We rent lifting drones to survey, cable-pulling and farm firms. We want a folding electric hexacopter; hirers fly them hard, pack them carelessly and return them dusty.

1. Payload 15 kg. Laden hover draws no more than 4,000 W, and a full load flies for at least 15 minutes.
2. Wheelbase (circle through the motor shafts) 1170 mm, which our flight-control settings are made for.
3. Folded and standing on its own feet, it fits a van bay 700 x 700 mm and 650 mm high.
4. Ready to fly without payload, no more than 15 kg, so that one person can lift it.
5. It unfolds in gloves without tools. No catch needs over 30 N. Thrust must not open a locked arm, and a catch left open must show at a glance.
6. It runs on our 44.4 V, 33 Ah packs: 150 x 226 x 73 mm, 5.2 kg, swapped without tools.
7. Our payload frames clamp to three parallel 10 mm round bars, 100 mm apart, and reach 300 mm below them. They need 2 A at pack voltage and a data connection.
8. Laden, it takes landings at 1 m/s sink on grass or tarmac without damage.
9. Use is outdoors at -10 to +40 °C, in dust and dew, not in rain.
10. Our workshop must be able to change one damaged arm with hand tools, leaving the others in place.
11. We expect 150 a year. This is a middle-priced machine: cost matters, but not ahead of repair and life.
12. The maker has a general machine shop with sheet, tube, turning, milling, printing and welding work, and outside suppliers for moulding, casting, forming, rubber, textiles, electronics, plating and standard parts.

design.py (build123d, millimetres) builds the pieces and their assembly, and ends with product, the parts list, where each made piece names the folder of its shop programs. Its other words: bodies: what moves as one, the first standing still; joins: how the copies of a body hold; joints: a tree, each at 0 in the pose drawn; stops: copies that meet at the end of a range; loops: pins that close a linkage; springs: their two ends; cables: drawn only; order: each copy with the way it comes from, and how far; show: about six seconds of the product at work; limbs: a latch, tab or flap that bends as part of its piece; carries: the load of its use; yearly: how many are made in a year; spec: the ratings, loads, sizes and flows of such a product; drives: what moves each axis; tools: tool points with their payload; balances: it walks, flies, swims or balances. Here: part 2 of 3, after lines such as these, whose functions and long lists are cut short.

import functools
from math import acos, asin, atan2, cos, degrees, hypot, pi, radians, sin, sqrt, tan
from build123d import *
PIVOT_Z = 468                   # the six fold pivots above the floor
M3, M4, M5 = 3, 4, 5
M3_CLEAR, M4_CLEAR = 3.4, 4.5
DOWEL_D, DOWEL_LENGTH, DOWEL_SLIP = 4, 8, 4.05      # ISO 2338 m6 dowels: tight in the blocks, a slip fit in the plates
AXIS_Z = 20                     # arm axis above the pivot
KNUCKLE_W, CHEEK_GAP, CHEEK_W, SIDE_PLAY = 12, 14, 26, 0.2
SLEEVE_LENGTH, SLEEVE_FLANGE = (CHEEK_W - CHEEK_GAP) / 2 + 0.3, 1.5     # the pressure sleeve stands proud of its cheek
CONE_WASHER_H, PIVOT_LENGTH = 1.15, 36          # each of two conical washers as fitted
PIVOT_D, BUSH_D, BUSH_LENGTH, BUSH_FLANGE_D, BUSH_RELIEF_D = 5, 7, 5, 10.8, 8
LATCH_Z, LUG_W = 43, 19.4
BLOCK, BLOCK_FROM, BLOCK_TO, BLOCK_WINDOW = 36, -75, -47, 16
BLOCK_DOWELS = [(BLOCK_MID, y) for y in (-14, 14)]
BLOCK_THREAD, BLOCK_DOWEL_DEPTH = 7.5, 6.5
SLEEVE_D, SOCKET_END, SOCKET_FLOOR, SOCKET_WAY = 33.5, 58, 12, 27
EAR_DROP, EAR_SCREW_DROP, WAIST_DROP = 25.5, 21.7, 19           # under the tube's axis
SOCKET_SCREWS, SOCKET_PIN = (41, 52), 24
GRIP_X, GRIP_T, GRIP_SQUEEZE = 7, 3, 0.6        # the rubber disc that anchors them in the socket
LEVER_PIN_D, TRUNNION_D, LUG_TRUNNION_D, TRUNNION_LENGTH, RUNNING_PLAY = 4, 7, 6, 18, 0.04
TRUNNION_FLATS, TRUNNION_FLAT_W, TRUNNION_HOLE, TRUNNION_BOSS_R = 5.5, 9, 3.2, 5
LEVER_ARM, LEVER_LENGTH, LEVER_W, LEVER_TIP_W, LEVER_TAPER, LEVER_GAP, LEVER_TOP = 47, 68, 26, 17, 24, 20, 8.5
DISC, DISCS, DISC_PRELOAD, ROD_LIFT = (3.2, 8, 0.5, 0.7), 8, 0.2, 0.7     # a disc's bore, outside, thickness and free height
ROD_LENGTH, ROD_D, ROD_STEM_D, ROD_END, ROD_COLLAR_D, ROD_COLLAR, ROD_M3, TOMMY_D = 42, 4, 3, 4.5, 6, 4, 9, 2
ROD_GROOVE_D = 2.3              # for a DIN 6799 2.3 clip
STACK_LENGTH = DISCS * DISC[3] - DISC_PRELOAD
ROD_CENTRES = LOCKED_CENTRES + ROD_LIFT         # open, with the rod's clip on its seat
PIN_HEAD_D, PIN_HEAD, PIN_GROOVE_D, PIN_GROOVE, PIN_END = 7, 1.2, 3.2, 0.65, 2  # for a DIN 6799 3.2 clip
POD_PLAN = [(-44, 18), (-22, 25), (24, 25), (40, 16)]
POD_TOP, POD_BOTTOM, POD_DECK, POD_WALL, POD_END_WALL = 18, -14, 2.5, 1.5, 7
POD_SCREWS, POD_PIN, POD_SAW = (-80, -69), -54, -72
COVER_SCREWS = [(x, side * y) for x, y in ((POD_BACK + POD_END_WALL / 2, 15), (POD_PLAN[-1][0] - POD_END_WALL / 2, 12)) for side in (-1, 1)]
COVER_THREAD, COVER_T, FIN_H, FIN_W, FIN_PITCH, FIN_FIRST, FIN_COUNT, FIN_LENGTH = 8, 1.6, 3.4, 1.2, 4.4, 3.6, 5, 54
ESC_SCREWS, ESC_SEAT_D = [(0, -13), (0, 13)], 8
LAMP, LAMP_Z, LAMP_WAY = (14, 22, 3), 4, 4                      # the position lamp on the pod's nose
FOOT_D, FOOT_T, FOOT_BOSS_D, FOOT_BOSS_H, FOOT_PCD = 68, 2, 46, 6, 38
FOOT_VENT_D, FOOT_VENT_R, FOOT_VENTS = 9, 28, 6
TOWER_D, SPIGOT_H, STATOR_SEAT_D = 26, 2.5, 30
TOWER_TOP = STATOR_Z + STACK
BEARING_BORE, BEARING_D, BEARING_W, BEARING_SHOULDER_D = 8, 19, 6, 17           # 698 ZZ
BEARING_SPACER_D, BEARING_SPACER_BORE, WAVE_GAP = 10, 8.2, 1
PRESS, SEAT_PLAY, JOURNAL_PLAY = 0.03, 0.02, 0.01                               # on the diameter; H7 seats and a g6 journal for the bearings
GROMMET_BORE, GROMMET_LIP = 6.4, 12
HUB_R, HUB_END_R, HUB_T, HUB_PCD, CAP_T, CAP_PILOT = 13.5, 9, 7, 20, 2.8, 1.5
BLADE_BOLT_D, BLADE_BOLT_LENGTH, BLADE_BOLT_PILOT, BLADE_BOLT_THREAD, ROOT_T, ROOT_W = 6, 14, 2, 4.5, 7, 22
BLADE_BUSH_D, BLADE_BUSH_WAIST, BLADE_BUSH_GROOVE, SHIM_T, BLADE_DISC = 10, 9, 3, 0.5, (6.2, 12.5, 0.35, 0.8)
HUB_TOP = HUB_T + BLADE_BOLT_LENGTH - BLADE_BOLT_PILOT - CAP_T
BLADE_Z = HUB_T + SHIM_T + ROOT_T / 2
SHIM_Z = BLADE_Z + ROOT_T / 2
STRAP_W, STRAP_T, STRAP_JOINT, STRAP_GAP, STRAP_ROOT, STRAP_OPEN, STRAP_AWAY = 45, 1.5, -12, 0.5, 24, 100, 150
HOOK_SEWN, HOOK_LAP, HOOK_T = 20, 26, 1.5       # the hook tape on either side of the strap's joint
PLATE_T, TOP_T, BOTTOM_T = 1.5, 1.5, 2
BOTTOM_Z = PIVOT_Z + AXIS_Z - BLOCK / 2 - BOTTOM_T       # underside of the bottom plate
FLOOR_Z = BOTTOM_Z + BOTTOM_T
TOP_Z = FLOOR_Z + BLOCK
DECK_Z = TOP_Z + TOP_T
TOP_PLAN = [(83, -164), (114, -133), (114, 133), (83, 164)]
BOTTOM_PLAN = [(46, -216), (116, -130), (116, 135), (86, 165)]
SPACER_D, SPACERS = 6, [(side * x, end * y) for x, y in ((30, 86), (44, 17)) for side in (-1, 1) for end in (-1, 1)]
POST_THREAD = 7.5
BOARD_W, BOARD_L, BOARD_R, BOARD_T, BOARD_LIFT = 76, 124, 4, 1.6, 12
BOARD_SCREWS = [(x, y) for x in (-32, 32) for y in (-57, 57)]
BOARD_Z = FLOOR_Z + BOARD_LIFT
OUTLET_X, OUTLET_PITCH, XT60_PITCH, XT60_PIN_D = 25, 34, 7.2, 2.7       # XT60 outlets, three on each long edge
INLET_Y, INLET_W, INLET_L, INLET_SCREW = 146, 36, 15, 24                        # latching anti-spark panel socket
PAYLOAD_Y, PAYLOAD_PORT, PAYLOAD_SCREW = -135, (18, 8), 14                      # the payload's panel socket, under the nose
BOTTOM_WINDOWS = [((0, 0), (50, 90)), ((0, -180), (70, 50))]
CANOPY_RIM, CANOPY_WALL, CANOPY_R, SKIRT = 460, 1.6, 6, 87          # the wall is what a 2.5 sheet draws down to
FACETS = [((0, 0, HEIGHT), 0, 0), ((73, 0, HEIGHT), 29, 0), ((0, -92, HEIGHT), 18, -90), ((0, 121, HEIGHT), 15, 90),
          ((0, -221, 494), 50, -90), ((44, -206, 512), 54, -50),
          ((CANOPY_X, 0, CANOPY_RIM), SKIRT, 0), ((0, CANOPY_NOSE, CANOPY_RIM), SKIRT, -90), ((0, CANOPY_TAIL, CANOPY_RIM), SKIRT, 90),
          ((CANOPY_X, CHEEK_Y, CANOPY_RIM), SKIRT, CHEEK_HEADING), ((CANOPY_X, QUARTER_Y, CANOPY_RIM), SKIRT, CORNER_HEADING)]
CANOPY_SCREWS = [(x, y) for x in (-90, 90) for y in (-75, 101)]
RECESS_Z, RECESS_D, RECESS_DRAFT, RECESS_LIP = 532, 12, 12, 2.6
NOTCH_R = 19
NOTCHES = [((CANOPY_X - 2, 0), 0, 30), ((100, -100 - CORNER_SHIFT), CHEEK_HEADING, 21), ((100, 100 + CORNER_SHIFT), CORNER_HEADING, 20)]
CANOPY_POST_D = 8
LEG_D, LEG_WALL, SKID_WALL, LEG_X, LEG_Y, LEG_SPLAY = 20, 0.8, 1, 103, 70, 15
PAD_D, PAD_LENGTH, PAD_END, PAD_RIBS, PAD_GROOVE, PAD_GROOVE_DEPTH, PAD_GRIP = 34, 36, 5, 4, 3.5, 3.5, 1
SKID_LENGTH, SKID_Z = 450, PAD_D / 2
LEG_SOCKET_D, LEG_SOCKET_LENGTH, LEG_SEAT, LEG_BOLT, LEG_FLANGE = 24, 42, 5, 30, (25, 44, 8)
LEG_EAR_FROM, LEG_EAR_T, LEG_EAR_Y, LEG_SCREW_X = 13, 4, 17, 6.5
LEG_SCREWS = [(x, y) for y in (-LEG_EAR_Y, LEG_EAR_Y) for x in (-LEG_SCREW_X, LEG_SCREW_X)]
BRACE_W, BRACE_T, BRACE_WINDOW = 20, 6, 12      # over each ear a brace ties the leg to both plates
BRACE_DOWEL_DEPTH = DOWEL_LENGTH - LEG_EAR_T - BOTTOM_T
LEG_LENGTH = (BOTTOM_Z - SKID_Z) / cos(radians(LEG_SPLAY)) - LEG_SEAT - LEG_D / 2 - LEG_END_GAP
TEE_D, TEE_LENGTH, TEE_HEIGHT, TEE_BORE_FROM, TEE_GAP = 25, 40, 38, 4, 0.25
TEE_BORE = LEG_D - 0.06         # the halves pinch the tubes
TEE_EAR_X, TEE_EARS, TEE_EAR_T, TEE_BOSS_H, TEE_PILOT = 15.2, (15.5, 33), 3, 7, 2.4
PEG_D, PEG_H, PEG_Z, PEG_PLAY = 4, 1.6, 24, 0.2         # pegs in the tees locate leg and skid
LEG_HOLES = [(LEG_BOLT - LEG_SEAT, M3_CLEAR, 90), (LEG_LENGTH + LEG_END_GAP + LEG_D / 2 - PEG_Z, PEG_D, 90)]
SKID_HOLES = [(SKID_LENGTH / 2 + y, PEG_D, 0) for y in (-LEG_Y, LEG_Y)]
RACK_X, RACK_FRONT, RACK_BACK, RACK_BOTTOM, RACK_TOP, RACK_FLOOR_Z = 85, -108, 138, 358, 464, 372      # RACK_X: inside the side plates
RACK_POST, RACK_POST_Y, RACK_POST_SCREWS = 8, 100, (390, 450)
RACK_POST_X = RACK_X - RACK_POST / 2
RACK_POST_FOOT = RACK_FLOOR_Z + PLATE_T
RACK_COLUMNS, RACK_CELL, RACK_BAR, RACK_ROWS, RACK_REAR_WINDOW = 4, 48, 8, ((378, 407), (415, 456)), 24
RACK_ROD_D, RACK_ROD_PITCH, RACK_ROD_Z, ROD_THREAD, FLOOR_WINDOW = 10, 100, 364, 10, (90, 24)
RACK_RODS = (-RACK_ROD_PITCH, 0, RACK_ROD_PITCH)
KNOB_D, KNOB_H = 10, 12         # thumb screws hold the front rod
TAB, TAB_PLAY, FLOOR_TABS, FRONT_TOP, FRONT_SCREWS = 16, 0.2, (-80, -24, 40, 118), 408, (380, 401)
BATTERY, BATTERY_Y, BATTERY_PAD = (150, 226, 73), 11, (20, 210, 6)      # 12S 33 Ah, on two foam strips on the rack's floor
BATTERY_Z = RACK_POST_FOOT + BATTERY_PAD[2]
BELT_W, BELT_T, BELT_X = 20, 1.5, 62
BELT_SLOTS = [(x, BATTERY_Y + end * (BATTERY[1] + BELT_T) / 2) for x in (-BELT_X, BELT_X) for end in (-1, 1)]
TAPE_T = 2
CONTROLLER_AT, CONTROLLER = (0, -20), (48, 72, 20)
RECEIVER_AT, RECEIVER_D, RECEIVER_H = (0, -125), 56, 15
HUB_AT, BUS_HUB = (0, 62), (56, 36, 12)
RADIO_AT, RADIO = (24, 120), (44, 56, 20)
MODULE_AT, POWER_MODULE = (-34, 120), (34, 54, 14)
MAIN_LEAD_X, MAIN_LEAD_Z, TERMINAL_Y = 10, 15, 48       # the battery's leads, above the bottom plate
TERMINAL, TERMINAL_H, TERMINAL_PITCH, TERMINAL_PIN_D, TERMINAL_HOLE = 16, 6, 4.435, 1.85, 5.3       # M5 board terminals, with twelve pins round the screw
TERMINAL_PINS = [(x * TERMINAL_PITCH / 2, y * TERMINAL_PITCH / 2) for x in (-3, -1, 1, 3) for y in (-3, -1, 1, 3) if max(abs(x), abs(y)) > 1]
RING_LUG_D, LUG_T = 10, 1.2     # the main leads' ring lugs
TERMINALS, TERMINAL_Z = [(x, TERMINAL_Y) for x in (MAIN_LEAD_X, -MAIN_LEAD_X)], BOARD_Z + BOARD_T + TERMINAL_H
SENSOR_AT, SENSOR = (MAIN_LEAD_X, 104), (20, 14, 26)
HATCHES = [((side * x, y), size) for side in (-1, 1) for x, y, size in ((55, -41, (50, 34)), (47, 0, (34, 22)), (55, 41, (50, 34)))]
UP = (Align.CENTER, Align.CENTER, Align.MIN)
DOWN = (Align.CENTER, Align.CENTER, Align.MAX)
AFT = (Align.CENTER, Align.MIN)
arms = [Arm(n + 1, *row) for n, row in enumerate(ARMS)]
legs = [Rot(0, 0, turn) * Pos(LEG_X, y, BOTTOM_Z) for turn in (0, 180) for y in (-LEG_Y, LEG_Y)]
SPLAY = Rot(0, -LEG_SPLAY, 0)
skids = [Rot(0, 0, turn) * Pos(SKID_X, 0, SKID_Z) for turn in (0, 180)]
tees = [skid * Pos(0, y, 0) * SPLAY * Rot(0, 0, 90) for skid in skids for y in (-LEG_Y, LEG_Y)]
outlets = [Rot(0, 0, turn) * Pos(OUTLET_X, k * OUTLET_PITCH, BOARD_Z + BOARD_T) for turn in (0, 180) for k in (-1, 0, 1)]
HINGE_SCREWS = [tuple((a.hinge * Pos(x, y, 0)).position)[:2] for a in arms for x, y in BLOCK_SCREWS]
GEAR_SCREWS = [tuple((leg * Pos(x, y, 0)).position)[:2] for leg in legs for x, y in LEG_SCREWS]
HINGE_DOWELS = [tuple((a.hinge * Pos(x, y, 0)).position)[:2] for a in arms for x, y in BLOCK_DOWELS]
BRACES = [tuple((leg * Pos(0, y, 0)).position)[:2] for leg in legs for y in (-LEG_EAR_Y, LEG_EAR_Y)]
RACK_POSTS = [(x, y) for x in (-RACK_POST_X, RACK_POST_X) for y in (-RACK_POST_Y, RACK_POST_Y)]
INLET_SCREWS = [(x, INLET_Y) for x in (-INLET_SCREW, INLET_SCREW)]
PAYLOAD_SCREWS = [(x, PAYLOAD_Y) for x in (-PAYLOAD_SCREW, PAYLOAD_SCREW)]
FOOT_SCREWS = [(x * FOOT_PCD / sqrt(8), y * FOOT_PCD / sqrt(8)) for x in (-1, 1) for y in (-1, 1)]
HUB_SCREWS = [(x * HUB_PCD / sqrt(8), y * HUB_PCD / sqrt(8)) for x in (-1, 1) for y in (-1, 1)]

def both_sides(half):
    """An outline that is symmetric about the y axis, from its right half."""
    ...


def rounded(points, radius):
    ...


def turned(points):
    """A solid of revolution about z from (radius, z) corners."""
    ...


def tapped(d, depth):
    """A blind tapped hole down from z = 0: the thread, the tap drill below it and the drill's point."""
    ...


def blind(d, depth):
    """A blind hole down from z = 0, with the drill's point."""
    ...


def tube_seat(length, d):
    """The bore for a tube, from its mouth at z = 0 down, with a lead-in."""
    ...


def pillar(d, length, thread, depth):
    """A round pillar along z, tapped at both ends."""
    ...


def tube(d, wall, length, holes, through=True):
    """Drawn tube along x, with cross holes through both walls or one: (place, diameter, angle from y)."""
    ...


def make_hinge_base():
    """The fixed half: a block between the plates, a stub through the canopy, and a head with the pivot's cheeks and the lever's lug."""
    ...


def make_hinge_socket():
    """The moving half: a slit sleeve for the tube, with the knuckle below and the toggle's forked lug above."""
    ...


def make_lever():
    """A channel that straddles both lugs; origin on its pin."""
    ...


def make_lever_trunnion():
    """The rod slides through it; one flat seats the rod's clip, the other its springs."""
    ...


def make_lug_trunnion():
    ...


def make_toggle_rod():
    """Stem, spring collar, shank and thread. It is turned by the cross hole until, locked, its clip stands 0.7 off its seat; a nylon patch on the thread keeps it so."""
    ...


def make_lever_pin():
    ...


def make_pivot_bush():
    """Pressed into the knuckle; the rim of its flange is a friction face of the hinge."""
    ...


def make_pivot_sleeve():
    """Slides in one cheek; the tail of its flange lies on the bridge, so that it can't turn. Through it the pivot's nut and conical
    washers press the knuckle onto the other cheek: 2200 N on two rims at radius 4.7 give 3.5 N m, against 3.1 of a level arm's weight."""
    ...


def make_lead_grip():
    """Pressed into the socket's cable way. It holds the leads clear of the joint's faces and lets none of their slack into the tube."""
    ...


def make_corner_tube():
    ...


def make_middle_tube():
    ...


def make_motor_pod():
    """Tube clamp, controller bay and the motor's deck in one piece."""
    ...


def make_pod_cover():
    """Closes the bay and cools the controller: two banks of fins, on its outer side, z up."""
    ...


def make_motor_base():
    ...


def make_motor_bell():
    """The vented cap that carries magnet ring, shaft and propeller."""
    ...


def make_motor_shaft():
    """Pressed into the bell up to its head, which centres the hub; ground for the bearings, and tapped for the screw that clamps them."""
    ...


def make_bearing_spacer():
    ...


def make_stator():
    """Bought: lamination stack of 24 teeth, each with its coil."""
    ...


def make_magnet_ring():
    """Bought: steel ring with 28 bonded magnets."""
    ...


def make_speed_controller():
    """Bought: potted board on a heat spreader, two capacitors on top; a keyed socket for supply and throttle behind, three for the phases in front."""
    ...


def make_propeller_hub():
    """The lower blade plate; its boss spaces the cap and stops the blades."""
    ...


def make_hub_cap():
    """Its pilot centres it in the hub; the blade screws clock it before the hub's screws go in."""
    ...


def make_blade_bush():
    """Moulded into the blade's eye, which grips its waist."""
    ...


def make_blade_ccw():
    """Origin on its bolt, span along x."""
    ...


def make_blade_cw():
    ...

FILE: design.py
# The strap's inside passes round these circles (y, z, radius) about the tube: the clamp's ears, a trailing edge, that blade's back, the other's leading edge.
# It is pulled 0.3 tight on the ears.
STRAP_ROUND = [(-7, -EAR_SCREW_DROP, 3.5), (7, -EAR_SCREW_DROP, 3.5), (41, 56.9, 3), (9, 69.7, 3), (-41, 69.7, 3)]
STRAP_TOP = STRAP_ROUND[-1][1] + STRAP_ROUND[-1][2] + STRAP_T


def strap_runs():
    """The direction in which the strap leaves each circle for the next."""
    return [atan2(b[1] - a[1], b[0] - a[0]) + asin((a[2] - b[2]) / hypot(b[0] - a[0], b[1] - a[1])) for a, b in zip(STRAP_ROUND, STRAP_ROUND[1:] + STRAP_ROUND[:1])]


def strap_outline(grow):
    runs = strap_runs()
    touch = lambda c, run: (c[0] + (c[2] + grow) * sin(run), c[1] - (c[2] + grow) * cos(run))
    with BuildSketch() as outline:
        with BuildLine():
            for k, circle in enumerate(STRAP_ROUND):
                RadiusArc(touch(circle, runs[k - 1]), touch(circle, runs[k]), -circle[2] - grow)
                Line(touch(circle, runs[k]), touch(STRAP_ROUND[(k + 1) % len(STRAP_ROUND)], runs[k]))
        make_face()
    return outline.sketch


def make_blade_strap():
    """Loop-faced webbing round the pod's clamp and both folded blades. It is taken off for flight."""
    with BuildPart() as strap:
        with BuildSketch(Plane.YZ):
            add(strap_outline(STRAP_T))
            add(strap_outline(0), mode=Mode.SUBTRACT)
            with Locations((STRAP_JOINT, STRAP_TOP)):
                Rectangle(STRAP_GAP, 4 * STRAP_T, mode=Mode.SUBTRACT)
        extrude(amount=STRAP_W / 2, both=True)
    return strap.part


def make_strap_tab():
    """Hook tape, sewn to one end of the strap; it grips the other with about 80 N."""
    with BuildPart() as tab:
        with BuildSketch():
            RectangleRounded(STRAP_W, HOOK_SEWN + HOOK_LAP, 3)
        extrude(amount=HOOK_T)
    return tab.part


# ---------------------------------------------------------------- centre frame
UNDER_SCREWS = [*HINGE_SCREWS, *SPACERS, *BOARD_SCREWS, *INLET_SCREWS, *PAYLOAD_SCREWS]
TOP_SCREWS = [*HINGE_SCREWS, *SPACERS, *GEAR_SCREWS]
BOTTOM_DOWELS = [*HINGE_DOWELS, *BRACES]


def make_bottom_plate():
    with BuildPart() as plate:
        with BuildSketch():
            add(rounded(both_sides(BOTTOM_PLAN), 8))
            for y, width, length in ((INLET_Y, INLET_W, INLET_L), (PAYLOAD_Y, *PAYLOAD_PORT)):
                with Locations((0, y)):
                    RectangleRounded(width + 1, length + 1, 2, mode=Mode.SUBTRACT)
            for place, size in BOTTOM_WINDOWS:
                with Locations(place):
                    RectangleRounded(*size, 8, mode=Mode.SUBTRACT)
        extrude(amount=BOTTOM_T)
        with Locations(*UNDER_SCREWS, *GEAR_SCREWS, *RACK_POSTS):
            Hole(M3_CLEAR / 2)
        with Locations(*BOTTOM_DOWELS):
            Hole(DOWEL_SLIP / 2)
    return plate.part


def make_top_plate():
    with BuildPart() as plate:
        with BuildSketch():
            add(rounded(both_sides(TOP_PLAN), 8))
            for place, size in HATCHES:
                with Locations(place):
                    RectangleRounded(*size, 8, mode=Mode.SUBTRACT)
        extrude(amount=TOP_T)
        with Locations(*TOP_SCREWS, *CANOPY_SCREWS):
            Hole(M3_CLEAR / 2)
        with Locations(*HINGE_DOWELS):
            Hole(DOWEL_SLIP / 2)
    return plate.part


def make_plate_spacer():
    return pillar(SPACER_D, BLOCK, M3, POST_THREAD)


def make_canopy_post():
    return pillar(CANOPY_POST_D, RECESS_Z - CANOPY_WALL - DECK_Z, M3, POST_THREAD)


def make_power_board():
    with BuildPart() as board:
        with BuildSketch():
            RectangleRounded(BOARD_W, BOARD_L, BOARD_R)
        extrude(amount=BOARD_T)
        with Locations(*BOARD_SCREWS):
            Hole(1.6)
        with Locations(*TERMINALS):
            Hole(TERMINAL_HOLE / 2)
        with Locations(*[(x + across, y + along) for x, y in TERMINALS for across, along in TERMINAL_PINS]):
            Hole(TERMINAL_PIN_D / 2)
        with Locations(*[(x, k * OUTLET_PITCH + y) for x in (-OUTLET_X, OUTLET_X) for k in (-1, 0, 1) for y in (-XT60_PITCH / 2, XT60_PITCH / 2)]):
            Hole(XT60_PIN_D / 2)
    return board.part


# ---------------------------------------------------------------- canopy
def facet_normal(slope, heading):
    return Vector(sin(radians(slope)) * cos(radians(heading)), sin(radians(slope)) * sin(radians(heading)), cos(radians(slope)))


@functools.cache
def canopy_body(inset):
    """The faceted hull with rounded edges and the screw recesses, so far inside the outer skin. It runs on below the rim."""
    with BuildPart() as hull:
        with Locations((0, 0, CANOPY_RIM - 20)):
            Box(600, 600, 200, align=UP)
        for (x, y, z), slope, heading in FACETS:
            for side in (1, -1) if x else (1,):
                normal = facet_normal(slope, heading if side > 0 else 180 - heading)
                split(bisect_by=Plane(Vector(side * x, y, z) - normal * CANOPY_R, z_dir=normal), keep=Keep.BOTTOM)
        offset(amount=CANOPY_R - inset, kind=Kind.ARC)
        with BuildPart(mode=Mode.PRIVATE) as recess:
            Cone(RECESS_D / 2 + inset * 0.8, RECESS_D / 2 + inset * 0.8 + 20 * tan(radians(RECESS_DRAFT)), 20, align=UP)
            fillet(recess.edges().sort_by(Axis.Z)[0], 2 + inset)
        with Locations(*[(x, y, RECESS_Z - inset) for x, y in CANOPY_SCREWS]):
            add(recess.part, mode=Mode.SUBTRACT)
        fillet([edge for face in hull.faces().filter_by(GeomType.PLANE) for rim in face.inner_wires() for edge in rim.edges()], RECESS_LIP - inset)
    return hull.part


def notch_outline(half):
    """An arch over the arm's stub, flaring to the rim; origin on the arm's axis."""
    drop = PIVOT_Z + AXIS_Z - CANOPY_RIM
    lean = atan2(half, drop) - asin(NOTCH_R / hypot(half, drop))
    touch, foot = (NOTCH_R * cos(lean), NOTCH_R * sin(lean)), (half + tan(lean), -drop - 1)
    with BuildSketch() as arch:
        with BuildLine():
            ThreePointArc(touch, (0, NOTCH_R), (-touch[0], touch[1]))
            Polyline((-touch[0], touch[1]), (-foot[0], foot[1]), foot, touch)
        make_face()
    return arch.sketch


NOTCH_PLANES = [(Plane((side * x, y, PIVOT_Z + AXIS_Z), x_dir=facet_normal(90, way + 90), z_dir=facet_normal(90, way)), half)
                for (x, y), heading, half in NOTCHES for side, way in ((1, heading), (-1, 180 - heading))]


def make_canopy():
    with BuildPart() as canopy:
        add(canopy_body(0))
        add(canopy_body(CANOPY_WALL), mode=Mode.SUBTRACT)
        split(bisect_by=Plane.XY.offset(CANOPY_RIM))
        for plane, half in NOTCH_PLANES:
            with BuildSketch(plane):
                add(notch_outline(half))
            extrude(amount=8, both=True, mode=Mode.SUBTRACT)
        with Locations(*[(x, y, RECESS_Z) for x, y in CANOPY_SCREWS]):
            Cylinder(M3_CLEAR / 2, 4 * CANOPY_WALL, mode=Mode.SUBTRACT)
    return canopy.part


# ---------------------------------------------------------------- landing gear
def make_leg_socket():
    """z runs up the leg; the flange is a wedge that sets the splay, with a flat ear at each end for two screws and a dowel."""
    width, length, thick = LEG_FLANGE
    with BuildPart() as socket:
        with BuildSketch(Plane.XY.offset(-thick)):
            RectangleRounded(width, length, 4)
        extrude(amount=2 * thick)
        Cylinder(LEG_SOCKET_D / 2, LEG_SOCKET_LENGTH, align=DOWN)
        split(bisect_by=Plane(SPLAY.inverse()), keep=Keep.BOTTOM)
        with Locations(Location((0, 0, -LEG_SOCKET_LENGTH), (180, 0, 0))):
            add(tube_seat(LEG_SOCKET_LENGTH - LEG_SEAT, LEG_D), mode=Mode.SUBTRACT)
        Hole(LEG_D / 2 - 2)
        with Locations(*[SPLAY.inverse() * Pos(0, end * (LEG_EAR_FROM + thick), -LEG_EAR_T) for end in (-1, 1)]):
            Box(2 * width, 2 * thick, 2 * thick, align=DOWN, mode=Mode.SUBTRACT)
        for places, d in ((LEG_SCREWS, M3_CLEAR), ([(0, -LEG_EAR_Y), (0, LEG_EAR_Y)], DOWEL_D)):
            with Locations(*[SPLAY.inverse() * Pos(x, y, 0) for x, y in places]):
                Cylinder(d / 2, 2 * thick, mode=Mode.SUBTRACT)
        with Locations((0, 0, -LEG_BOLT)):
            Cylinder(M3_CLEAR / 2, 2 * LEG_SOCKET_D, rotation=(0, 90, 0), mode=Mode.SUBTRACT)
    return socket.part


def make_leg_brace():
    """Flat bar between the plates: it turns the leg's moment into a couple in them. Origin under it, on the ear's dowel."""
    with BuildPart() as brace:
        Box(BRACE_W, BRACE_T, BLOCK, align=UP)
        with Locations((0, 0, BLOCK / 2)):
            Cylinder(BRACE_WINDOW / 2, BRACE_T, rotation=(90, 0, 0), mode=Mode.SUBTRACT)
        with Locations(*[Pos(x, 0, 0) * end for x in (-LEG_SCREW_X, LEG_SCREW_X) for end in (Pos(0, 0, BLOCK), Rot(180, 0, 0))]):
            add(tapped(M3, POST_THREAD), mode=Mode.SUBTRACT)
        with Locations(Rot(180, 0, 0)):
            add(blind(DOWEL_SLIP, BRACE_DOWEL_DEPTH + 1), mode=Mode.SUBTRACT)
    return brace.part


def make_leg():
    return tube(LEG_D, LEG_WALL, LEG_LENGTH, LEG_HOLES)


def make_skid():
    return tube(LEG_D, SKID_WALL, SKID_LENGTH, SKID_HOLES)


def make_tee_half():
    """Two alike clamp a leg (z) to a skid (x): screws pass the flat ears of one and bite in the bosses of the other."""
    with BuildPart() as tee:
        Cylinder(TEE_D / 2, TEE_LENGTH + 2, rotation=(0, 90, 0))
        Cylinder(TEE_D / 2 - 0.1, TEE_HEIGHT + 1, align=UP)
        for origin, normal in (((TEE_LENGTH / 2, 0, 0), (1, 0.03, 0)), ((-TEE_LENGTH / 2, 0, 0), (-1, 0.03, 0)), ((0, 0, TEE_HEIGHT), (0, 0.03, 1))):
            split(bisect_by=Plane(origin, z_dir=normal), keep=Keep.BOTTOM)      # draft on the three ends
        for side, high in ((1, TEE_EAR_T), (-1, TEE_BOSS_H)):
            with BuildSketch(Plane.XZ.offset(-TEE_GAP)):
                with Locations(*[(side * (TEE_EAR_X - 4), z) for z in TEE_EARS]):
                    SlotCenterToCenter(8, 7)
            extrude(amount=high, dir=(0, 1, 0), taper=1.5)
        split(bisect_by=Plane.XZ.offset(-TEE_GAP), keep=Keep.BOTTOM)
        Cylinder(TEE_BORE / 2, 2 * TEE_LENGTH, rotation=(0, 90, 0), mode=Mode.SUBTRACT)
        with Locations((0, 0, TEE_BORE_FROM)):
            Cylinder(TEE_BORE / 2, TEE_HEIGHT, align=UP, mode=Mode.SUBTRACT)
        with BuildSketch(Plane.XZ.offset(-LEG_D / 2)):
            with Locations((0, 0), (0, PEG_Z)):
                Circle((PEG_D - PEG_PLAY) / 2)
        extrude(amount=PEG_H, taper=2)
        for side, d in ((1, M3_CLEAR), (-1, TEE_PILOT)):
            with Locations(*[(side * TEE_EAR_X, 0, z) for z in TEE_EARS]):
                Cylinder(d / 2, TEE_D, rotation=(90, 0, 0), mode=Mode.SUBTRACT)
    return tee.part


def make_skid_foot():
    """A ribbed rubber cap, stretched over the skid's end; its mouth at z = 0."""
    pitch = (PAD_LENGTH + PAD_GROOVE) / PAD_RIBS
    with BuildPart() as foot:
        with BuildSketch(Plane.XZ) as half:
            Rectangle(PAD_D / 2, PAD_LENGTH, align=(Align.MIN, Align.MIN))
            Rectangle((LEG_D - PAD_GRIP) / 2, PAD_LENGTH - PAD_END, align=(Align.MIN, Align.MIN), mode=Mode.SUBTRACT)
            with Locations(*[(PAD_D / 2, k * pitch - PAD_GROOVE / 2) for k in range(1, PAD_RIBS)]):
                RectangleRounded(2 * PAD_GROOVE_DEPTH, PAD_GROOVE, 1, mode=Mode.SUBTRACT)
            fillet(half.vertices().group_by(Axis.X)[-1], 2)
            chamfer(half.vertices().group_by(Axis.Y)[0].sort_by(Axis.X)[0], 1)
        revolve(axis=Axis.Z)
    return foot.part


# ---------------------------------------------------------------- rack
def tab_slot(length):
    """A slot for a tab; its round ends clear the tab's corners."""
    with BuildSketch() as slot:
        SlotCenterToCenter(length, PLATE_T + TAB_PLAY)
    return slot.sketch


def make_rack_side():
    """In the flat: x runs aft, y up. Two rows of windows between the posts, and one more column behind them."""
    with BuildPart() as plate:
        with BuildSketch():
            add(rounded([(RACK_FRONT, RACK_BOTTOM), (RACK_BACK, RACK_BOTTOM), (RACK_BACK, RACK_TOP), (RACK_FRONT, RACK_TOP)], 5))
            for low, high in RACK_ROWS:
                with Locations((0, (low + high) / 2)):
                    with GridLocations(RACK_CELL, 0, RACK_COLUMNS, 1):
                        RectangleRounded(RACK_CELL - RACK_BAR, high - low, 4, mode=Mode.SUBTRACT)
                with Locations(((RACK_POST_Y + RACK_BACK) / 2, (low + high) / 2)):
                    RectangleRounded(RACK_REAR_WINDOW, high - low, 4, mode=Mode.SUBTRACT)
            with Locations(*[(y, RACK_FLOOR_Z + PLATE_T / 2) for y in FLOOR_TABS]):
                add(tab_slot(TAB), mode=Mode.SUBTRACT)
        extrude(amount=PLATE_T)
        with Locations(*[(y, z) for y in (-RACK_POST_Y, RACK_POST_Y) for z in RACK_POST_SCREWS]):
            Hole(M3_CLEAR / 2)
        with Locations(*[(y, RACK_ROD_Z) for y in RACK_RODS]):
            Hole(M4_CLEAR / 2)
    return plate.part


def make_rack_floor():
    """The battery's tray: two rails and their ties, with a window over each rod."""
    with BuildPart() as plate:
        with BuildSketch() as plan:
            with Locations((0, (RACK_FRONT + RACK_BACK) / 2)):
                RectangleRounded(2 * RACK_X, RACK_BACK - RACK_FRONT, 3)
            with Locations(*[(0, y) for y in FLOOR_TABS]):
                Rectangle(2 * (RACK_X + PLATE_T), TAB - 0.4)
            with Locations(*[(x * RACK_X, y + end * (TAB / 2 + 1.3)) for x in (-1, 1) for y in FLOOR_TABS for end in (-1, 1)]):
                Circle(1.5, mode=Mode.SUBTRACT)         # reliefs at the tabs' roots
            with GridLocations(0, RACK_ROD_PITCH / 3, 1, 7):
                RectangleRounded(*FLOOR_WINDOW, 4, mode=Mode.SUBTRACT)
            with Locations(*BELT_SLOTS):
                SlotOverall(BELT_W + 5, 4, mode=Mode.SUBTRACT)
        extrude(amount=PLATE_T)
    return plate.part


def make_rack_front():
    """A slotted lip across the front posts; in the flat y is up."""
    with BuildPart() as plate:
        with BuildSketch():
            with Locations((0, RACK_FLOOR_Z + PLATE_T)):
                RectangleRounded(2 * RACK_X, FRONT_TOP - RACK_FLOOR_Z - PLATE_T, 3, align=AFT)
            with Locations((0, (RACK_FLOOR_Z + PLATE_T + FRONT_TOP) / 2)):
                with GridLocations(16, 0, 9, 1):
                    SlotOverall(18, 9, rotation=90, mode=Mode.SUBTRACT)
        extrude(amount=PLATE_T)
        with Locations(*[(x, z) for x in (-RACK_POST_X, RACK_POST_X) for z in FRONT_SCREWS]):
            Hole(M3_CLEAR / 2)
    return plate.part


def make_rack_post():
    """Square bar hung from the bottom plate; origin at its foot."""
    length = BOTTOM_Z - RACK_POST_FOOT
    with BuildPart() as post:
        Box(RACK_POST, RACK_POST, length, align=UP)
        with Locations((0, 0, length)):
            add(tapped(M3, POST_THREAD), mode=Mode.SUBTRACT)
        with Locations(*[(0, 0, z - RACK_POST_FOOT) for z in RACK_POST_SCREWS]):
            Cylinder(M3 / 2, RACK_POST, rotation=(0, 90, 0), mode=Mode.SUBTRACT)
        with Locations(*[(0, 0, z - RACK_POST_FOOT) for z in FRONT_SCREWS]):
            Cylinder(M3 / 2, RACK_POST, rotation=(90, 0, 0), mode=Mode.SUBTRACT)
    return post.part


def make_rack_rod():
    """Ties the sides together under the floor; the payload's clamps close round it. 15 kg at full thrust on one rod are 150 MPa."""
    return pillar(RACK_ROD_D, 2 * RACK_X, M4, ROD_THREAD)


def make_battery_pad():
    with BuildPart() as pad:
        with BuildSketch():
            RectangleRounded(*BATTERY_PAD[:2], 6)
        extrude(amount=BATTERY_PAD[2])
    return pad.part


# ---------------------------------------------------------------- bought units
def case(size, radius=3):
    with BuildPart() as unit:
        with BuildSketch():
            RectangleRounded(size[0], size[1], radius)
        extrude(amount=size[2])
        chamfer(unit.edges().group_by(Axis.Z)[-1], 1)
    return unit.part


def unit_with_ports(size, ports):
    """A cased unit on its foam tape, with keyed sockets: (heading of the side, place along it)."""
    with BuildPart() as unit:
        Box(size[0] - 6, size[1] - 6, TAPE_T, align=UP)
        with Locations((0, 0, TAPE_T)):
            add(case(size))
        with Locations(*[Rot(0, 0, way) * Pos(size[way % 180 != 0] / 2, along, TAPE_T + 6) for way, along in ports]):
            Box(8, 9, 4.5, mode=Mode.SUBTRACT)
    return unit.part


def make_flight_controller():
    return unit_with_ports(CONTROLLER, [(way, y) for way in (0, 180) for y in (-22, 0, 22)] + [(90, -12), (90, 0), (90, 12), (-90, 0)])


def make_bus_hub():
    return unit_with_ports(BUS_HUB, [(90, -16), (90, 0), (90, 16), (-90, -12), (-90, 0), (-90, 12), (0, 0), (180, 0)])


def make_power_module():
    return unit_with_ports(POWER_MODULE, [(-90, -7), (-90, 7), (180, -15), (180, 0), (0, 0)])


def make_radio():
    with BuildPart() as radio:
        add(unit_with_ports(RADIO, [(-90, -8), (180, 0)]))
        with Locations((0, 0, TAPE_T + RADIO[2])):      # fan
            Cylinder(15, 4, align=DOWN, mode=Mode.SUBTRACT)
            Cylinder(6, 4, align=DOWN)
            with PolarLocations(10, 4, start_angle=45):
                Box(12, 1.5, 4, align=DOWN)
        with Locations(*[(RADIO[0] / 2, y, TAPE_T + 13) for y in (-6, 16)]):    # aerials
            Cylinder(4, 36, rotation=(0, 90, 0), align=UP)
    return radio.part


def make_satellite_receiver():
    with BuildPart() as puck:
        Cylinder(RECEIVER_D / 2, RECEIVER_H, align=UP)
        fillet(puck.edges().sort_by(Axis.Z)[-1], 6)
    return puck.part


def make_current_sensor():
    with BuildPart() as sensor:
        add(case(SENSOR))
        with Locations((0, 0, MAIN_LEAD_Z)):
            Cylinder(5, 2 * SENSOR[1], rotation=(90, 0, 0), mode=Mode.SUBTRACT)
    return sensor.part


def make_battery():
    with BuildPart() as pack:
        Box(*BATTERY, align=UP)
        fillet(pack.edges().filter_by(Axis.X), 4)
    return pack.part


def make_battery_strap():
    """Lengthwise round the pack and, through its slots, the rack's floor: it holds the pack down and is its rear stop. It opens at the rack's rear."""
    high = BATTERY[2] + BATTERY_PAD[2] + PLATE_T
    with BuildPart() as strap:
        with BuildSketch(Plane.YZ):
            with Locations((0, high / 2)):
                RectangleRounded(BATTERY[1] + 2 * BELT_T, high + 2 * BELT_T, 2.5)
                RectangleRounded(BATTERY[1], high, 1, mode=Mode.SUBTRACT)
        extrude(amount=BELT_W / 2, both=True)
    return strap.part


def xt60_key(width, high):
    """The XT60's keyed section, across x."""
    with BuildSketch(Plane.YZ) as key:
        Rectangle(width, high)
        chamfer(key.vertices().group_by(Axis.X)[-1], high / 4)
    return key.sketch


def make_arm_outlet():
    """XT60PW-F, lying on the board, mouth toward +x."""
    with BuildPart() as outlet:
        Box(8, 15.6, 8.2, align=(Align.MIN, Align.CENTER, Align.MIN))
        extrude(Pos(8, 0, 4.1) * xt60_key(13.4 + PRESS, 6 + PRESS), amount=7.5)
    return outlet.part


def make_arm_plug():
    with BuildPart() as plug:
        extrude(Pos(8, 0, 4.1) * xt60_key(15.6, 8.2), amount=17)
        extrude(Pos(8, 0, 4.1) * xt60_key(13.4, 6), amount=7.5, mode=Mode.SUBTRACT)
    return plug.part


def make_battery_socket():
    """Its flange stands on the bottom plate, its mouth faces down; a window in each long wall takes a barb of the plug's latch."""
    with BuildPart() as socket:
        with BuildSketch():
            RectangleRounded(2 * INLET_SCREW + 8, INLET_L + 4, 3)
        extrude(amount=6)
        with BuildSketch(Plane.XY.offset(-10)):
            RectangleRounded(INLET_W, INLET_L, 3)
        extrude(amount=30)
        with BuildSketch(Plane.XY.offset(-10)):
            RectangleRounded(INLET_W - 3, INLET_L - 3, 2)
        extrude(amount=12, mode=Mode.SUBTRACT)
        with Locations((0, 0, -7)):
            Box(9, 2 * INLET_L, 3.5, align=UP, mode=Mode.SUBTRACT)
        with Locations((-INLET_SCREW, 0), (INLET_SCREW, 0)):
            Hole(M3 / 2)
    return socket.part


def make_battery_plug():
    """Its leads leave it to the rear; squeezing its grip draws the barbs in."""
    wall = (INLET_L - 3) / 2
    with BuildPart() as plug:
        with BuildSketch(Plane.XY.offset(-10)):
            RectangleRounded(INLET_W - 3.1, INLET_L - 3.1, 2)
        extrude(amount=12)
        with BuildSketch(Plane.XY.offset(-10)):
            RectangleRounded(INLET_W, INLET_L, 3)
        extrude(amount=-18)
        with BuildSketch(Plane.YZ):
            Polygon(*both_sides([(wall + 0.5, -7), (wall + 0.5, -6.5), (wall - 0.1, -4)]), align=None)
        extrude(amount=4, both=True)
    return plug.part


def make_payload_socket():
    """Its flange stands on the bottom plate, its keyed mouth faces down."""
    with BuildPart() as socket:
        with BuildSketch():
            RectangleRounded(2 * PAYLOAD_SCREW + 8, PAYLOAD_PORT[1] + 2, 3)
        extrude(amount=6)
        with BuildSketch(Plane.XY.offset(-6)):
            RectangleRounded(*PAYLOAD_PORT, 2)
        extrude(amount=20)
        extrude(Pos(0, 0, -6) * Rot(0, 0, 90) * Rot(0, -90, 0) * xt60_key(PAYLOAD_PORT[0] - 3, PAYLOAD_PORT[1] - 3), amount=8, dir=(0, 0, 1), mode=Mode.SUBTRACT)
        with Locations((-PAYLOAD_SCREW, 0), (PAYLOAD_SCREW, 0)):
            Hole(M3 / 2)
    return socket.part


def make_board_terminal():
    with BuildPart() as terminal:
        Box(TERMINAL, TERMINAL, TERMINAL_H, align=UP)
        Hole(M5 / 2)
    return terminal.part


def make_lead_lug():
    """A ring lug for 8 AWG, its barrel toward +y."""
    with BuildPart() as lug:
        with BuildSketch():
            Circle(RING_LUG_D / 2)
            Rectangle(6, 9, align=AFT)
        extrude(amount=LUG_T)
        with Locations((0, 8, 3.5)):
            Cylinder(3.5, 9, rotation=(-90, 0, 0), align=UP)
        Hole(TERMINAL_HOLE / 2)
    return lug.part


def make_position_lamp():
    with BuildPart() as lens:
        with BuildSketch():
            RectangleRounded(*LAMP[:2], 5)
        extrude(amount=LAMP[2])
        fillet(lens.edges().group_by(Axis.Z)[-1], 2)
    return lens.part


# ---------------------------------------------------------------- standard parts
def screw(d, length, head_d, head_h, key, dome=False, shoulder=None):
    with BuildPart() as part:
        Cylinder(head_d / 2, head_h, align=UP)
        if dome:
            fillet(part.edges().sort_by(Axis.Z)[-1], head_h * 0.8)
        Cylinder(d / 2, length, align=DOWN)
        if shoulder:
            Cylinder(shoulder[0] / 2, shoulder[1], align=DOWN)
        with BuildSketch(Plane.XY.offset(head_h)):
            RegularPolygon(key / 2, 6, major_radius=False)
        extrude(amount=-head_h * 0.6, mode=Mode.SUBTRACT)
    return part.part


def ring(bore, d, thick):
    with BuildPart() as part:
        Cylinder(d / 2, thick, align=UP)
        Hole(bore / 2)
    return part.part


def hexagon(bore, flats, high, collar=0):
    with BuildPart() as part:
        with BuildSketch():
            RegularPolygon(flats / 2, 6, major_radius=False)
        extrude(amount=high)
        if collar:
            Cylinder(flats * 0.47, high + collar, align=UP)
        Hole(bore / 2)
    return part.part


def e_clip(groove, d, thick):
    with BuildPart() as part:
        add(ring(groove, d, thick))
        Box(d, groove * 0.85, 2 * d, align=(Align.MIN, Align.CENTER, Align.CENTER), mode=Mode.SUBTRACT)
    return part.part


def make_dowel():
    with BuildPart() as part:
        Cylinder((DOWEL_D + 0.01) / 2, DOWEL_LENGTH, align=UP)
        chamfer(part.edges().filter_by(GeomType.CIRCLE), 0.4)
    return part.part


def make_thumb_screw():
    with BuildPart() as part:
        Cylinder(KNOB_D / 2, KNOB_H, align=UP)
        chamfer(part.edges().sort_by(Axis.Z)[-1], 1)
        with PolarLocations(KNOB_D / 2 + 0.3, 12):
            Cylinder(0.8, 3 * KNOB_H, mode=Mode.SUBTRACT)
        Cylinder(M4 / 2, 10, align=DOWN)
    return part.part


def disc_springs(bore, d, thick, high, count):
    """An even number of discs in series, each so high, from z = 0 up; the stack bears on its inner edges."""
    inner, outer = [], []
    for k in range(0, count, 2):
        inner += [(bore / 2, k * high + thick), (d / 2 - 0.1, (k + 1) * high), (bore / 2, (k + 2) * high - thick)]
        outer += [(bore / 2 + 0.1, k * high), (d / 2, (k + 1) * high - thick), (d / 2, (k + 1) * high + thick)]
    return turned([(bore / 2, 0), *outer, (bore / 2 + 0.1, count * high), (bore / 2, count * high), *reversed(inner)])


def make_wave_washer():
    """Three waves, 0.2 thick, about z = 0; drawn 0.2 into each of its seats."""
    r, rise = (BEARING_SHOULDER_D + BEARING_D) / 4, WAVE_GAP / 2 + 0.1
    with BuildPart(mode=Mode.PRIVATE) as slope:
        Box(BEARING_D * 2, BEARING_D, 0.2, rotation=(degrees(atan2(rise, r / 2)), 0, 0))
        with BuildSketch():
            Circle(BEARING_D / 2 - 0.15)
            Circle(BEARING_SHOULDER_D / 2 - 0.5, mode=Mode.SUBTRACT)
            Polygon((0, 0), (BEARING_D, -BEARING_D * tan(pi / 6)), (BEARING_D, BEARING_D * tan(pi / 6)), align=None, mode=Mode.INTERSECT)
        extrude(amount=2, both=True, mode=Mode.INTERSECT)
    with BuildPart() as washer:
        with PolarLocations(0, 3):
            add(slope.part)
        mirror(about=Plane.XZ.rotated((0, 0, 30)))
    return washer.part


def make_grommet():
    """Lines the phase leads' way through the pod's deck and the motor's foot; origin under the deck."""
    with BuildPart() as grommet:
        Cylinder(GROMMET_LIP / 2, 1.2, align=DOWN)
        Cylinder(FOOT_VENT_D / 2 + 0.2, POD_DECK + FOOT_T + 0.5, align=UP)
        Hole(GROMMET_BORE / 2)
    return grommet.part


FLIP = Rot(180, 0, 0)
TO_LEFT, TO_RIGHT = Rot(-90, 0, 0), Rot(90, 0, 0)       # a part's z along +y, along -y
ALONG_X = Rot(0, 90, 0)
RACK_SIDES = [Location(Plane((x, 0, 0), x_dir=(0, 1, 0), z_dir=(1, 0, 0))) for x in (-RACK_X - PLATE_T, RACK_X)]
RACK_FRONT_Y = -RACK_POST_Y - RACK_POST / 2
tee_halves = [tee * Rot(0, 0, turn) for tee in tees for turn in (0, 180)]

if __name__ == "__main__":
    hinge_base, hinge_socket, pivot_bush, pivot_sleeve = make_hinge_base(), make_hinge_socket(), make_pivot_bush(), make_pivot_sleeve()
    lever, lever_pin, lever_trunnion, lug_trunnion, toggle_rod = make_lever(), make_lever_pin(), make_lever_trunnion(), make_lug_trunnion(), make_toggle_rod()

    corner_tube, middle_tube, motor_pod, pod_cover, speed_controller = make_corner_tube(), make_middle_tube(), make_motor_pod(), make_pod_cover(), make_speed_controller()
    motor_base, motor_bell, motor_shaft, stator, magnet_ring = make_motor_base(), make_motor_bell(), make_motor_shaft(), make_stator(), make_magnet_ring()
    propeller_hub, hub_cap, blade_ccw, blade_cw = make_propeller_hub(), make_hub_cap(), make_blade_ccw(), make_blade_cw()
    blade_strap, strap_tab, grommet = make_blade_strap(), make_strap_tab(), make_grommet()
    plate_spacer, canopy_post, leg_socket, leg, skid, tee_half, skid_foot = make_plate_spacer(), make_canopy_post(), make_leg_socket(), make_leg(), make_skid(), make_tee_half(), make_skid_foot()
    rack_side, rack_post, rack_rod, battery_strap, arm_outlet, arm_plug = make_rack_side(), make_rack_post(), make_rack_rod(), make_battery_strap(), make_arm_outlet(), make_arm_plug()
    leg_brace, lead_grip, bearing_spacer, blade_bush, battery_pad = make_leg_brace(), make_lead_grip(), make_bearing_spacer(), make_blade_bush(), make_battery_pad()
    position_lamp, board_terminal, lead_lug, dowel, thumb_screw, wave_washer = make_position_lamp(), make_board_terminal(), make_lead_lug(), make_dowel(), make_thumb_screw(), make_wave_washer()
    button_m3x5, button_m3x6, button_m3x8, button_m3x30 = (screw(M3, length, 5.7, 1.65, 2, dome=True) for length in (5, 6, 8, 30))
    cap_m3x12, cap_m3x25, cap_m4x8 = screw(M3, 12, 5.5, 3, 2.5), screw(M3, 25, 5.5, 3, 2.5), screw(M4, 8, 7, 4, 3)
    button_m4x10, button_m5x8, tapping = screw(M4, 10, 7.6, 2.2, 2.5, dome=True), screw(M5, 8, 9.5, 2.75, 3, dome=True), screw(2.9, 9.5, 5.5, 2.4, 2, dome=True)
    pivot_screw = screw(M4, PIVOT_LENGTH, 9, 3, 3, shoulder=(PIVOT_D - RUNNING_PLAY, CHEEK_W - 1))
    blade_screw = screw(M5, BLADE_BOLT_LENGTH + BLADE_BOLT_THREAD, 10, 3, 3, shoulder=(BLADE_BOLT_D - RUNNING_PLAY, BLADE_BOLT_LENGTH))
    locknut_m3, locknut_m4, board_post = hexagon(M3, 5.5, 2.4, 1.6), hexagon(M4, 7, 3.2, 1.8), hexagon(M3, 5.5, BOARD_LIFT)
    washer_m5, shim = ring(5.3, 10, 1), ring(6.1, 12, SHIM_T)
    cone_washers, toggle_spring, blade_spring = disc_springs(4.3, 9, 1, CONE_WASHER_H, 2), disc_springs(*DISC[:3], STACK_LENGTH / DISCS, DISCS), disc_springs(*BLADE_DISC, 2)
    inner_ring, outer_ring = ring(BEARING_BORE, 11.5, BEARING_W), ring(11.7, BEARING_D, BEARING_W)
    lever_clip, rod_clip = e_clip(PIN_GROOVE_D, 7, 0.6), e_clip(ROD_GROOVE_D, 6, 0.6)
    bearing_places = [a.motor * Pos(0, 0, z) for a in arms for z in (-SPIGOT_H, TOWER_TOP - BEARING_W)]
    rod_ends = [Pos(side * (RACK_X + PLATE_T), y, RACK_ROD_Z) * Rot(0, side * 90, 0) for y in RACK_RODS for side in (-1, 1)]
    assembly = Compound(children=[
        Pos(0, 0, BOTTOM_Z) * make_bottom_plate(),  # Bottom plate-1
        Pos(0, 0, TOP_Z) * make_top_plate(),  # Top plate-1
        Pos(0, 0, 0) * make_canopy(),  # Canopy-1
        *[Pos(x, y, FLOOR_Z) * plate_spacer for x, y in SPACERS],  # Plate spacer
        *[Pos(x, y, DECK_Z) * canopy_post for x, y in CANOPY_SCREWS],  # Canopy post
        *[Pos(x, y, RECESS_Z) * button_m3x8 for x, y in CANOPY_SCREWS],  # Canopy screw
        *[Pos(x, y, TOP_Z) * FLIP * button_m3x8 for x, y in CANOPY_SCREWS],  # Post screw
        *[Pos(x, y, DECK_Z) * button_m3x8 for x, y in TOP_SCREWS],  # Top screw
        *[Pos(x, y, BOTTOM_Z) * FLIP * button_m3x8 for x, y in UNDER_SCREWS],  # Bottom screw
        *[Pos(x, y, FLOOR_Z) * button_m3x8 for x, y in RACK_POSTS],  # Hanger screw
        *[a.hinge * hinge_base for a in arms],  # Hinge base
        *[a.hinge * Pos(x, y, AXIS_Z) * end * Pos(0, 0, BLOCK / 2 - BLOCK_DOWEL_DEPTH) * dowel for a in arms for end in (Location(), FLIP) for x, y in BLOCK_DOWELS],  # Block dowel
        *[a.arm * hinge_socket for a in arms],  # Hinge socket
        *[a.arm * turn * Pos(0, 0, KNUCKLE_W / 2) * pivot_bush for a in arms for turn in (TO_RIGHT, TO_LEFT)],  # Pivot bush
        *[a.hinge * TO_RIGHT * Pos(0, 0, CHEEK_W / 2) * pivot_screw for a in arms],  # Pivot screw
        *[a.hinge * TO_LEFT * Pos(0, 0, CHEEK_GAP / 2) * pivot_sleeve for a in arms],  # Pivot sleeve
        *[a.hinge * TO_LEFT * Pos(0, 0, CHEEK_GAP / 2 + SLEEVE_LENGTH) * cone_washers for a in arms],  # Pivot washer
        *[a.hinge * TO_LEFT * Pos(0, 0, CHEEK_GAP / 2 + SLEEVE_LENGTH + 2 * CONE_WASHER_H) * locknut_m4 for a in arms],  # Pivot nut
        *[a.lever * lever for a in arms],  # Lever
        *[a.hinge * Pos(0, 0, LATCH_Z) * TO_RIGHT * Pos(0, 0, LEVER_W / 2) * lever_pin for a in arms],  # Lever pin
        *[a.hinge * Pos(0, 0, LATCH_Z) * TO_LEFT * Pos(0, 0, LEVER_W / 2 + 0.12) * Rot(0, 0, 90) * lever_clip for a in arms],  # Lever clip
        *[a.rod * TO_RIGHT * lever_trunnion for a in arms],  # Lever trunnion
        *[a.rod * Pos(ROD_CENTRES, 0, 0) * TO_RIGHT * lug_trunnion for a in arms],  # Lug trunnion
        *[a.rod * Pos(-ROD_END, 0, 0) * ALONG_X * toggle_rod for a in arms],  # Toggle rod
        *[a.rod * Pos(TRUNNION_FLATS / 2, 0, 0) * ALONG_X * toggle_spring for a in arms],  # Toggle spring
        *[a.rod * Pos(-TRUNNION_FLATS / 2, 0, 0) * Rot(0, -90, 0) * rod_clip for a in arms],  # Rod clip
        *[a.arm * Pos(GRIP_X, 0, AXIS_Z) * ALONG_X * lead_grip for a in arms],  # Lead grip
        *[a.arm * Pos(SOCKET_FLOOR, 0, AXIS_Z) * corner_tube for a in arms if not a.inverted],  # Corner tube
        *[a.arm * Pos(SOCKET_FLOOR, 0, AXIS_Z) * middle_tube for a in arms if a.inverted],  # Middle tube
        *[at * Pos(0, 0, -WAIST_DROP) * FLIP * button_m3x5 for a in arms for at in (a.arm * Pos(SOCKET_PIN, 0, AXIS_Z), a.pod * Pos(POD_PIN, 0, 0))],  # Tube pin
        *[a.arm * Pos(x, -KNUCKLE_W / 2, AXIS_Z - EAR_SCREW_DROP) * TO_RIGHT * cap_m3x12 for a in arms for x in SOCKET_SCREWS],  # Socket screw
        *[a.pod * motor_pod for a in arms],  # Motor pod
        *[a.pod * Pos(POD_PLAN[-1][0], 0, LAMP_Z) * ALONG_X * position_lamp for a in arms],  # Position lamp
        *[a.pod * Pos(x, -KNUCKLE_W / 2, -EAR_SCREW_DROP) * TO_RIGHT * cap_m3x12 for a in arms for x in POD_SCREWS],  # Pod screw
        *[a.pod * Pos(0, 0, POD_BOTTOM) * FLIP * pod_cover for a in arms],  # Pod cover
        *[a.pod * Pos(x, y, POD_BOTTOM - COVER_T) * FLIP * button_m3x8 for a in arms for x, y in COVER_SCREWS],  # Cover screw
        *[a.pod * Pos(0, 0, POD_BOTTOM) * speed_controller for a in arms],  # Speed controller
        *[a.pod * Pos(x, y, POD_BOTTOM - COVER_T) * FLIP * button_m3x8 for a in arms for x, y in ESC_SCREWS],  # Controller screw
        *[a.motor * motor_base for a in arms],  # Motor base
        *[a.motor * Pos(x, y, -POD_DECK) * FLIP * cap_m4x8 for a in arms for x, y in FOOT_SCREWS],  # Motor screw
        *[a.motor * Pos(-FOOT_VENT_R, 0, -POD_DECK) * grommet for a in arms],  # Grommet
        *[a.motor * stator for a in arms],  # Stator
        *[at * outer_ring for at in bearing_places],  # Bearing outer ring
        *[at * inner_ring for at in bearing_places],  # Bearing inner ring
        *[a.motor * motor_shaft for a in arms],  # Motor shaft
        *[at * Pos(0, 0, BEARING_W) * bearing_spacer for at in bearing_places[::2]],  # Bearing spacer
        *[at * Pos(0, 0, -WAVE_GAP / 2) * wave_washer for at in bearing_places[1::2]],  # Wave washer
        *[at * FLIP * washer_m5 for at in bearing_places[::2]],  # Shaft washer
        *[at * FLIP * Pos(0, 0, 1) * button_m5x8 for at in bearing_places[::2]],  # Shaft screw
        *[a.motor * motor_bell for a in arms],  # Motor bell
        *[a.motor * magnet_ring for a in arms],  # Magnet ring
        *[a.hub * propeller_hub for a in arms],  # Propeller hub
        *[a.hub * Pos(0, 0, HUB_TOP) * hub_cap for a in arms],  # Hub cap
        *[a.hub * Pos(x, y, HUB_TOP + CAP_T) * cap_m3x25 for a in arms for x, y in HUB_SCREWS],  # Hub screw
        *[at * Pos(0, 0, HUB_TOP + CAP_T) * blade_screw for a in arms for at in a.bolts],  # Blade screw
        *[at * Pos(0, 0, HUB_T) * shim for a in arms for at in a.bolts],  # Blade washer
        *[at * Pos(0, 0, BLADE_Z) * blade_bush for a in arms for at in a.bolts],  # Blade bush
        *[at * Pos(0, 0, SHIM_Z) * shim for a in arms for at in a.bolts],  # Blade shim
        *[at * Pos(0, 0, (HUB_TOP + SHIM_Z + SHIM_T) / 2 - BLADE_DISC[3]) * blade_spring for a in arms for at in a.bolts],  # Blade spring
        *[at * blade_ccw for a in arms if a.turns > 0 for at in a.blades],  # Blade CCW
        *[at * blade_cw for a in arms if a.turns < 0 for at in a.blades],  # Blade CW
        *[a.strap * blade_strap for a in arms],  # Blade strap
        *[a.strap * Pos(0, STRAP_JOINT + (HOOK_SEWN - HOOK_LAP) / 2, STRAP_TOP) * strap_tab for a in arms],  # Strap tab
        *[at * SPLAY * leg_socket for at in legs],  # Leg socket
        *[Pos(x, y, BOTTOM_Z - LEG_EAR_T) * dowel for x, y in BRACES],  # Leg dowel
        *[Pos(x, y, FLOOR_Z) * leg_brace for x, y in BRACES],  # Leg brace
        *[Pos(x, y, BOTTOM_Z - LEG_EAR_T) * FLIP * cap_m3x12 for x, y in GEAR_SCREWS],  # Leg screw
        *[at * SPLAY * Pos(0, 0, -LEG_SEAT) * ALONG_X * leg for at in legs],  # Leg
        *[at * SPLAY * Pos(LEG_SOCKET_D / 2, 0, -LEG_BOLT) * ALONG_X * button_m3x30 for at in legs],  # Leg bolt
        *[at * SPLAY * Pos(-LEG_SOCKET_D / 2, 0, -LEG_BOLT) * Rot(0, -90, 0) * locknut_m3 for at in legs],  # Leg nut
        *[at * SPLAY * Pos(0, -SKID_LENGTH / 2, 0) * Rot(0, 0, 90) * skid for at in skids],  # Skid
        *[at * tee_half for at in tee_halves],  # Tee half
        *[at * Pos(TEE_EAR_X, TEE_GAP + TEE_EAR_T, z) * TO_LEFT * tapping for at in tee_halves for z in TEE_EARS],  # Tee screw
        *[at * turn * Pos(0, 0, SKID_LENGTH / 2 + PAD_END - PAD_LENGTH) * skid_foot for at in skids for turn in (TO_RIGHT, TO_LEFT)],  # Skid foot
        *[Pos(x, y, RACK_POST_FOOT) * rack_post for x, y in RACK_POSTS],  # Rack post
        *[at * rack_side for at in RACK_SIDES],  # Rack side
        Pos(0, 0, RACK_FLOOR_Z) * make_rack_floor(),  # Rack floor-1
        Pos(0, RACK_FRONT_Y, 0) * TO_RIGHT * make_rack_front(),  # Rack front-1
        *[Pos(-RACK_X, y, RACK_ROD_Z) * ALONG_X * rack_rod for y in RACK_RODS],  # Rack rod
        *[Pos(side * (RACK_X + PLATE_T), y, z) * Rot(0, side * 90, 0) * button_m3x8 for side in (-1, 1) for y in (-RACK_POST_Y, RACK_POST_Y) for z in RACK_POST_SCREWS],  # Rack screw
        *[Pos(x, RACK_FRONT_Y - PLATE_T, z) * TO_RIGHT * button_m3x8 for x in (-RACK_POST_X, RACK_POST_X) for z in FRONT_SCREWS],  # Front screw
        *[at * thumb_screw for at in rod_ends[:2]],  # Rod knob
        *[at * button_m4x10 for at in rod_ends[2:]],  # Rod screw
        *[Pos(x, BATTERY_Y, RACK_POST_FOOT) * battery_pad for x in (-BELT_X, BELT_X)],  # Battery pad
        Pos(0, BATTERY_Y, BATTERY_Z) * make_battery(),  # Battery-1
        *[Pos(x, BATTERY_Y, RACK_FLOOR_Z) * battery_strap for x in (-BELT_X, BELT_X)],  # Battery strap
        Pos(0, PAYLOAD_Y, FLOOR_Z) * make_payload_socket(),  # Payload socket-1
        Pos(0, INLET_Y, FLOOR_Z) * make_battery_socket(),  # Battery socket-1
        Pos(0, INLET_Y, FLOOR_Z) * make_battery_plug(),  # Battery plug-1
        Pos(*SENSOR_AT, FLOOR_Z) * make_current_sensor(),  # Current sensor-1
        Pos(0, 0, BOARD_Z) * make_power_board(),  # Power board-1
        *[Pos(x, y, FLOOR_Z) * board_post for x, y in BOARD_SCREWS],  # Board post
        *[Pos(x, y, BOARD_Z + BOARD_T) * button_m3x6 for x, y in BOARD_SCREWS],  # Board screw
        *[Pos(x, y, TERMINAL_Z - TERMINAL_H) * board_terminal for x, y in TERMINALS],  # Board terminal
        *[Pos(x, y, TERMINAL_Z) * lead_lug for x, y in TERMINALS],  # Lead lug
        *[Pos(x, y, TERMINAL_Z + LUG_T) * button_m5x8 for x, y in TERMINALS],  # Terminal screw
        *[at * arm_outlet for at in outlets],  # Arm outlet
        *[at * arm_plug for at in outlets],  # Arm plug
        Pos(*CONTROLLER_AT, DECK_Z) * make_flight_controller(),  # Flight controller-1
        Pos(*RECEIVER_AT, DECK_Z) * make_satellite_receiver(),  # Satellite receiver-1
        Pos(*HUB_AT, DECK_Z) * make_bus_hub(),  # Bus hub-1
        Pos(*RADIO_AT, DECK_Z) * make_radio(),  # Radio-1
        Pos(*MODULE_AT, DECK_Z) * make_power_module(),  # Power module-1
    ])


# ---------------------------------------------------------------- the product
def made(name, material, finish, **more):
    return {name: {"folder": name.lower().replace(" ", "_"), "material": material, "finish": finish, **more}}


def bought(name, what, finish=None, **more):
    return {name: {"bought": what, **({"finish": finish} if finish else {}), **more}}


def thread(male, d, start, end):
    return {"male": male, "d": d, "pitch": {M3: 0.5, M4: 0.7, M5: 0.8}[d], "from": list(start), "to": list(end)}


ALLOY, STRONG_ALLOY, STAINLESS, NYLON = "aluminium 6061-T6", "aluminium 7075-T6", "stainless steel 303", "PA6-GF30"
ANODISED, BLACK = "#1c1c1f anodised aluminium", "#1b1b1d plastic"
pieces = {}
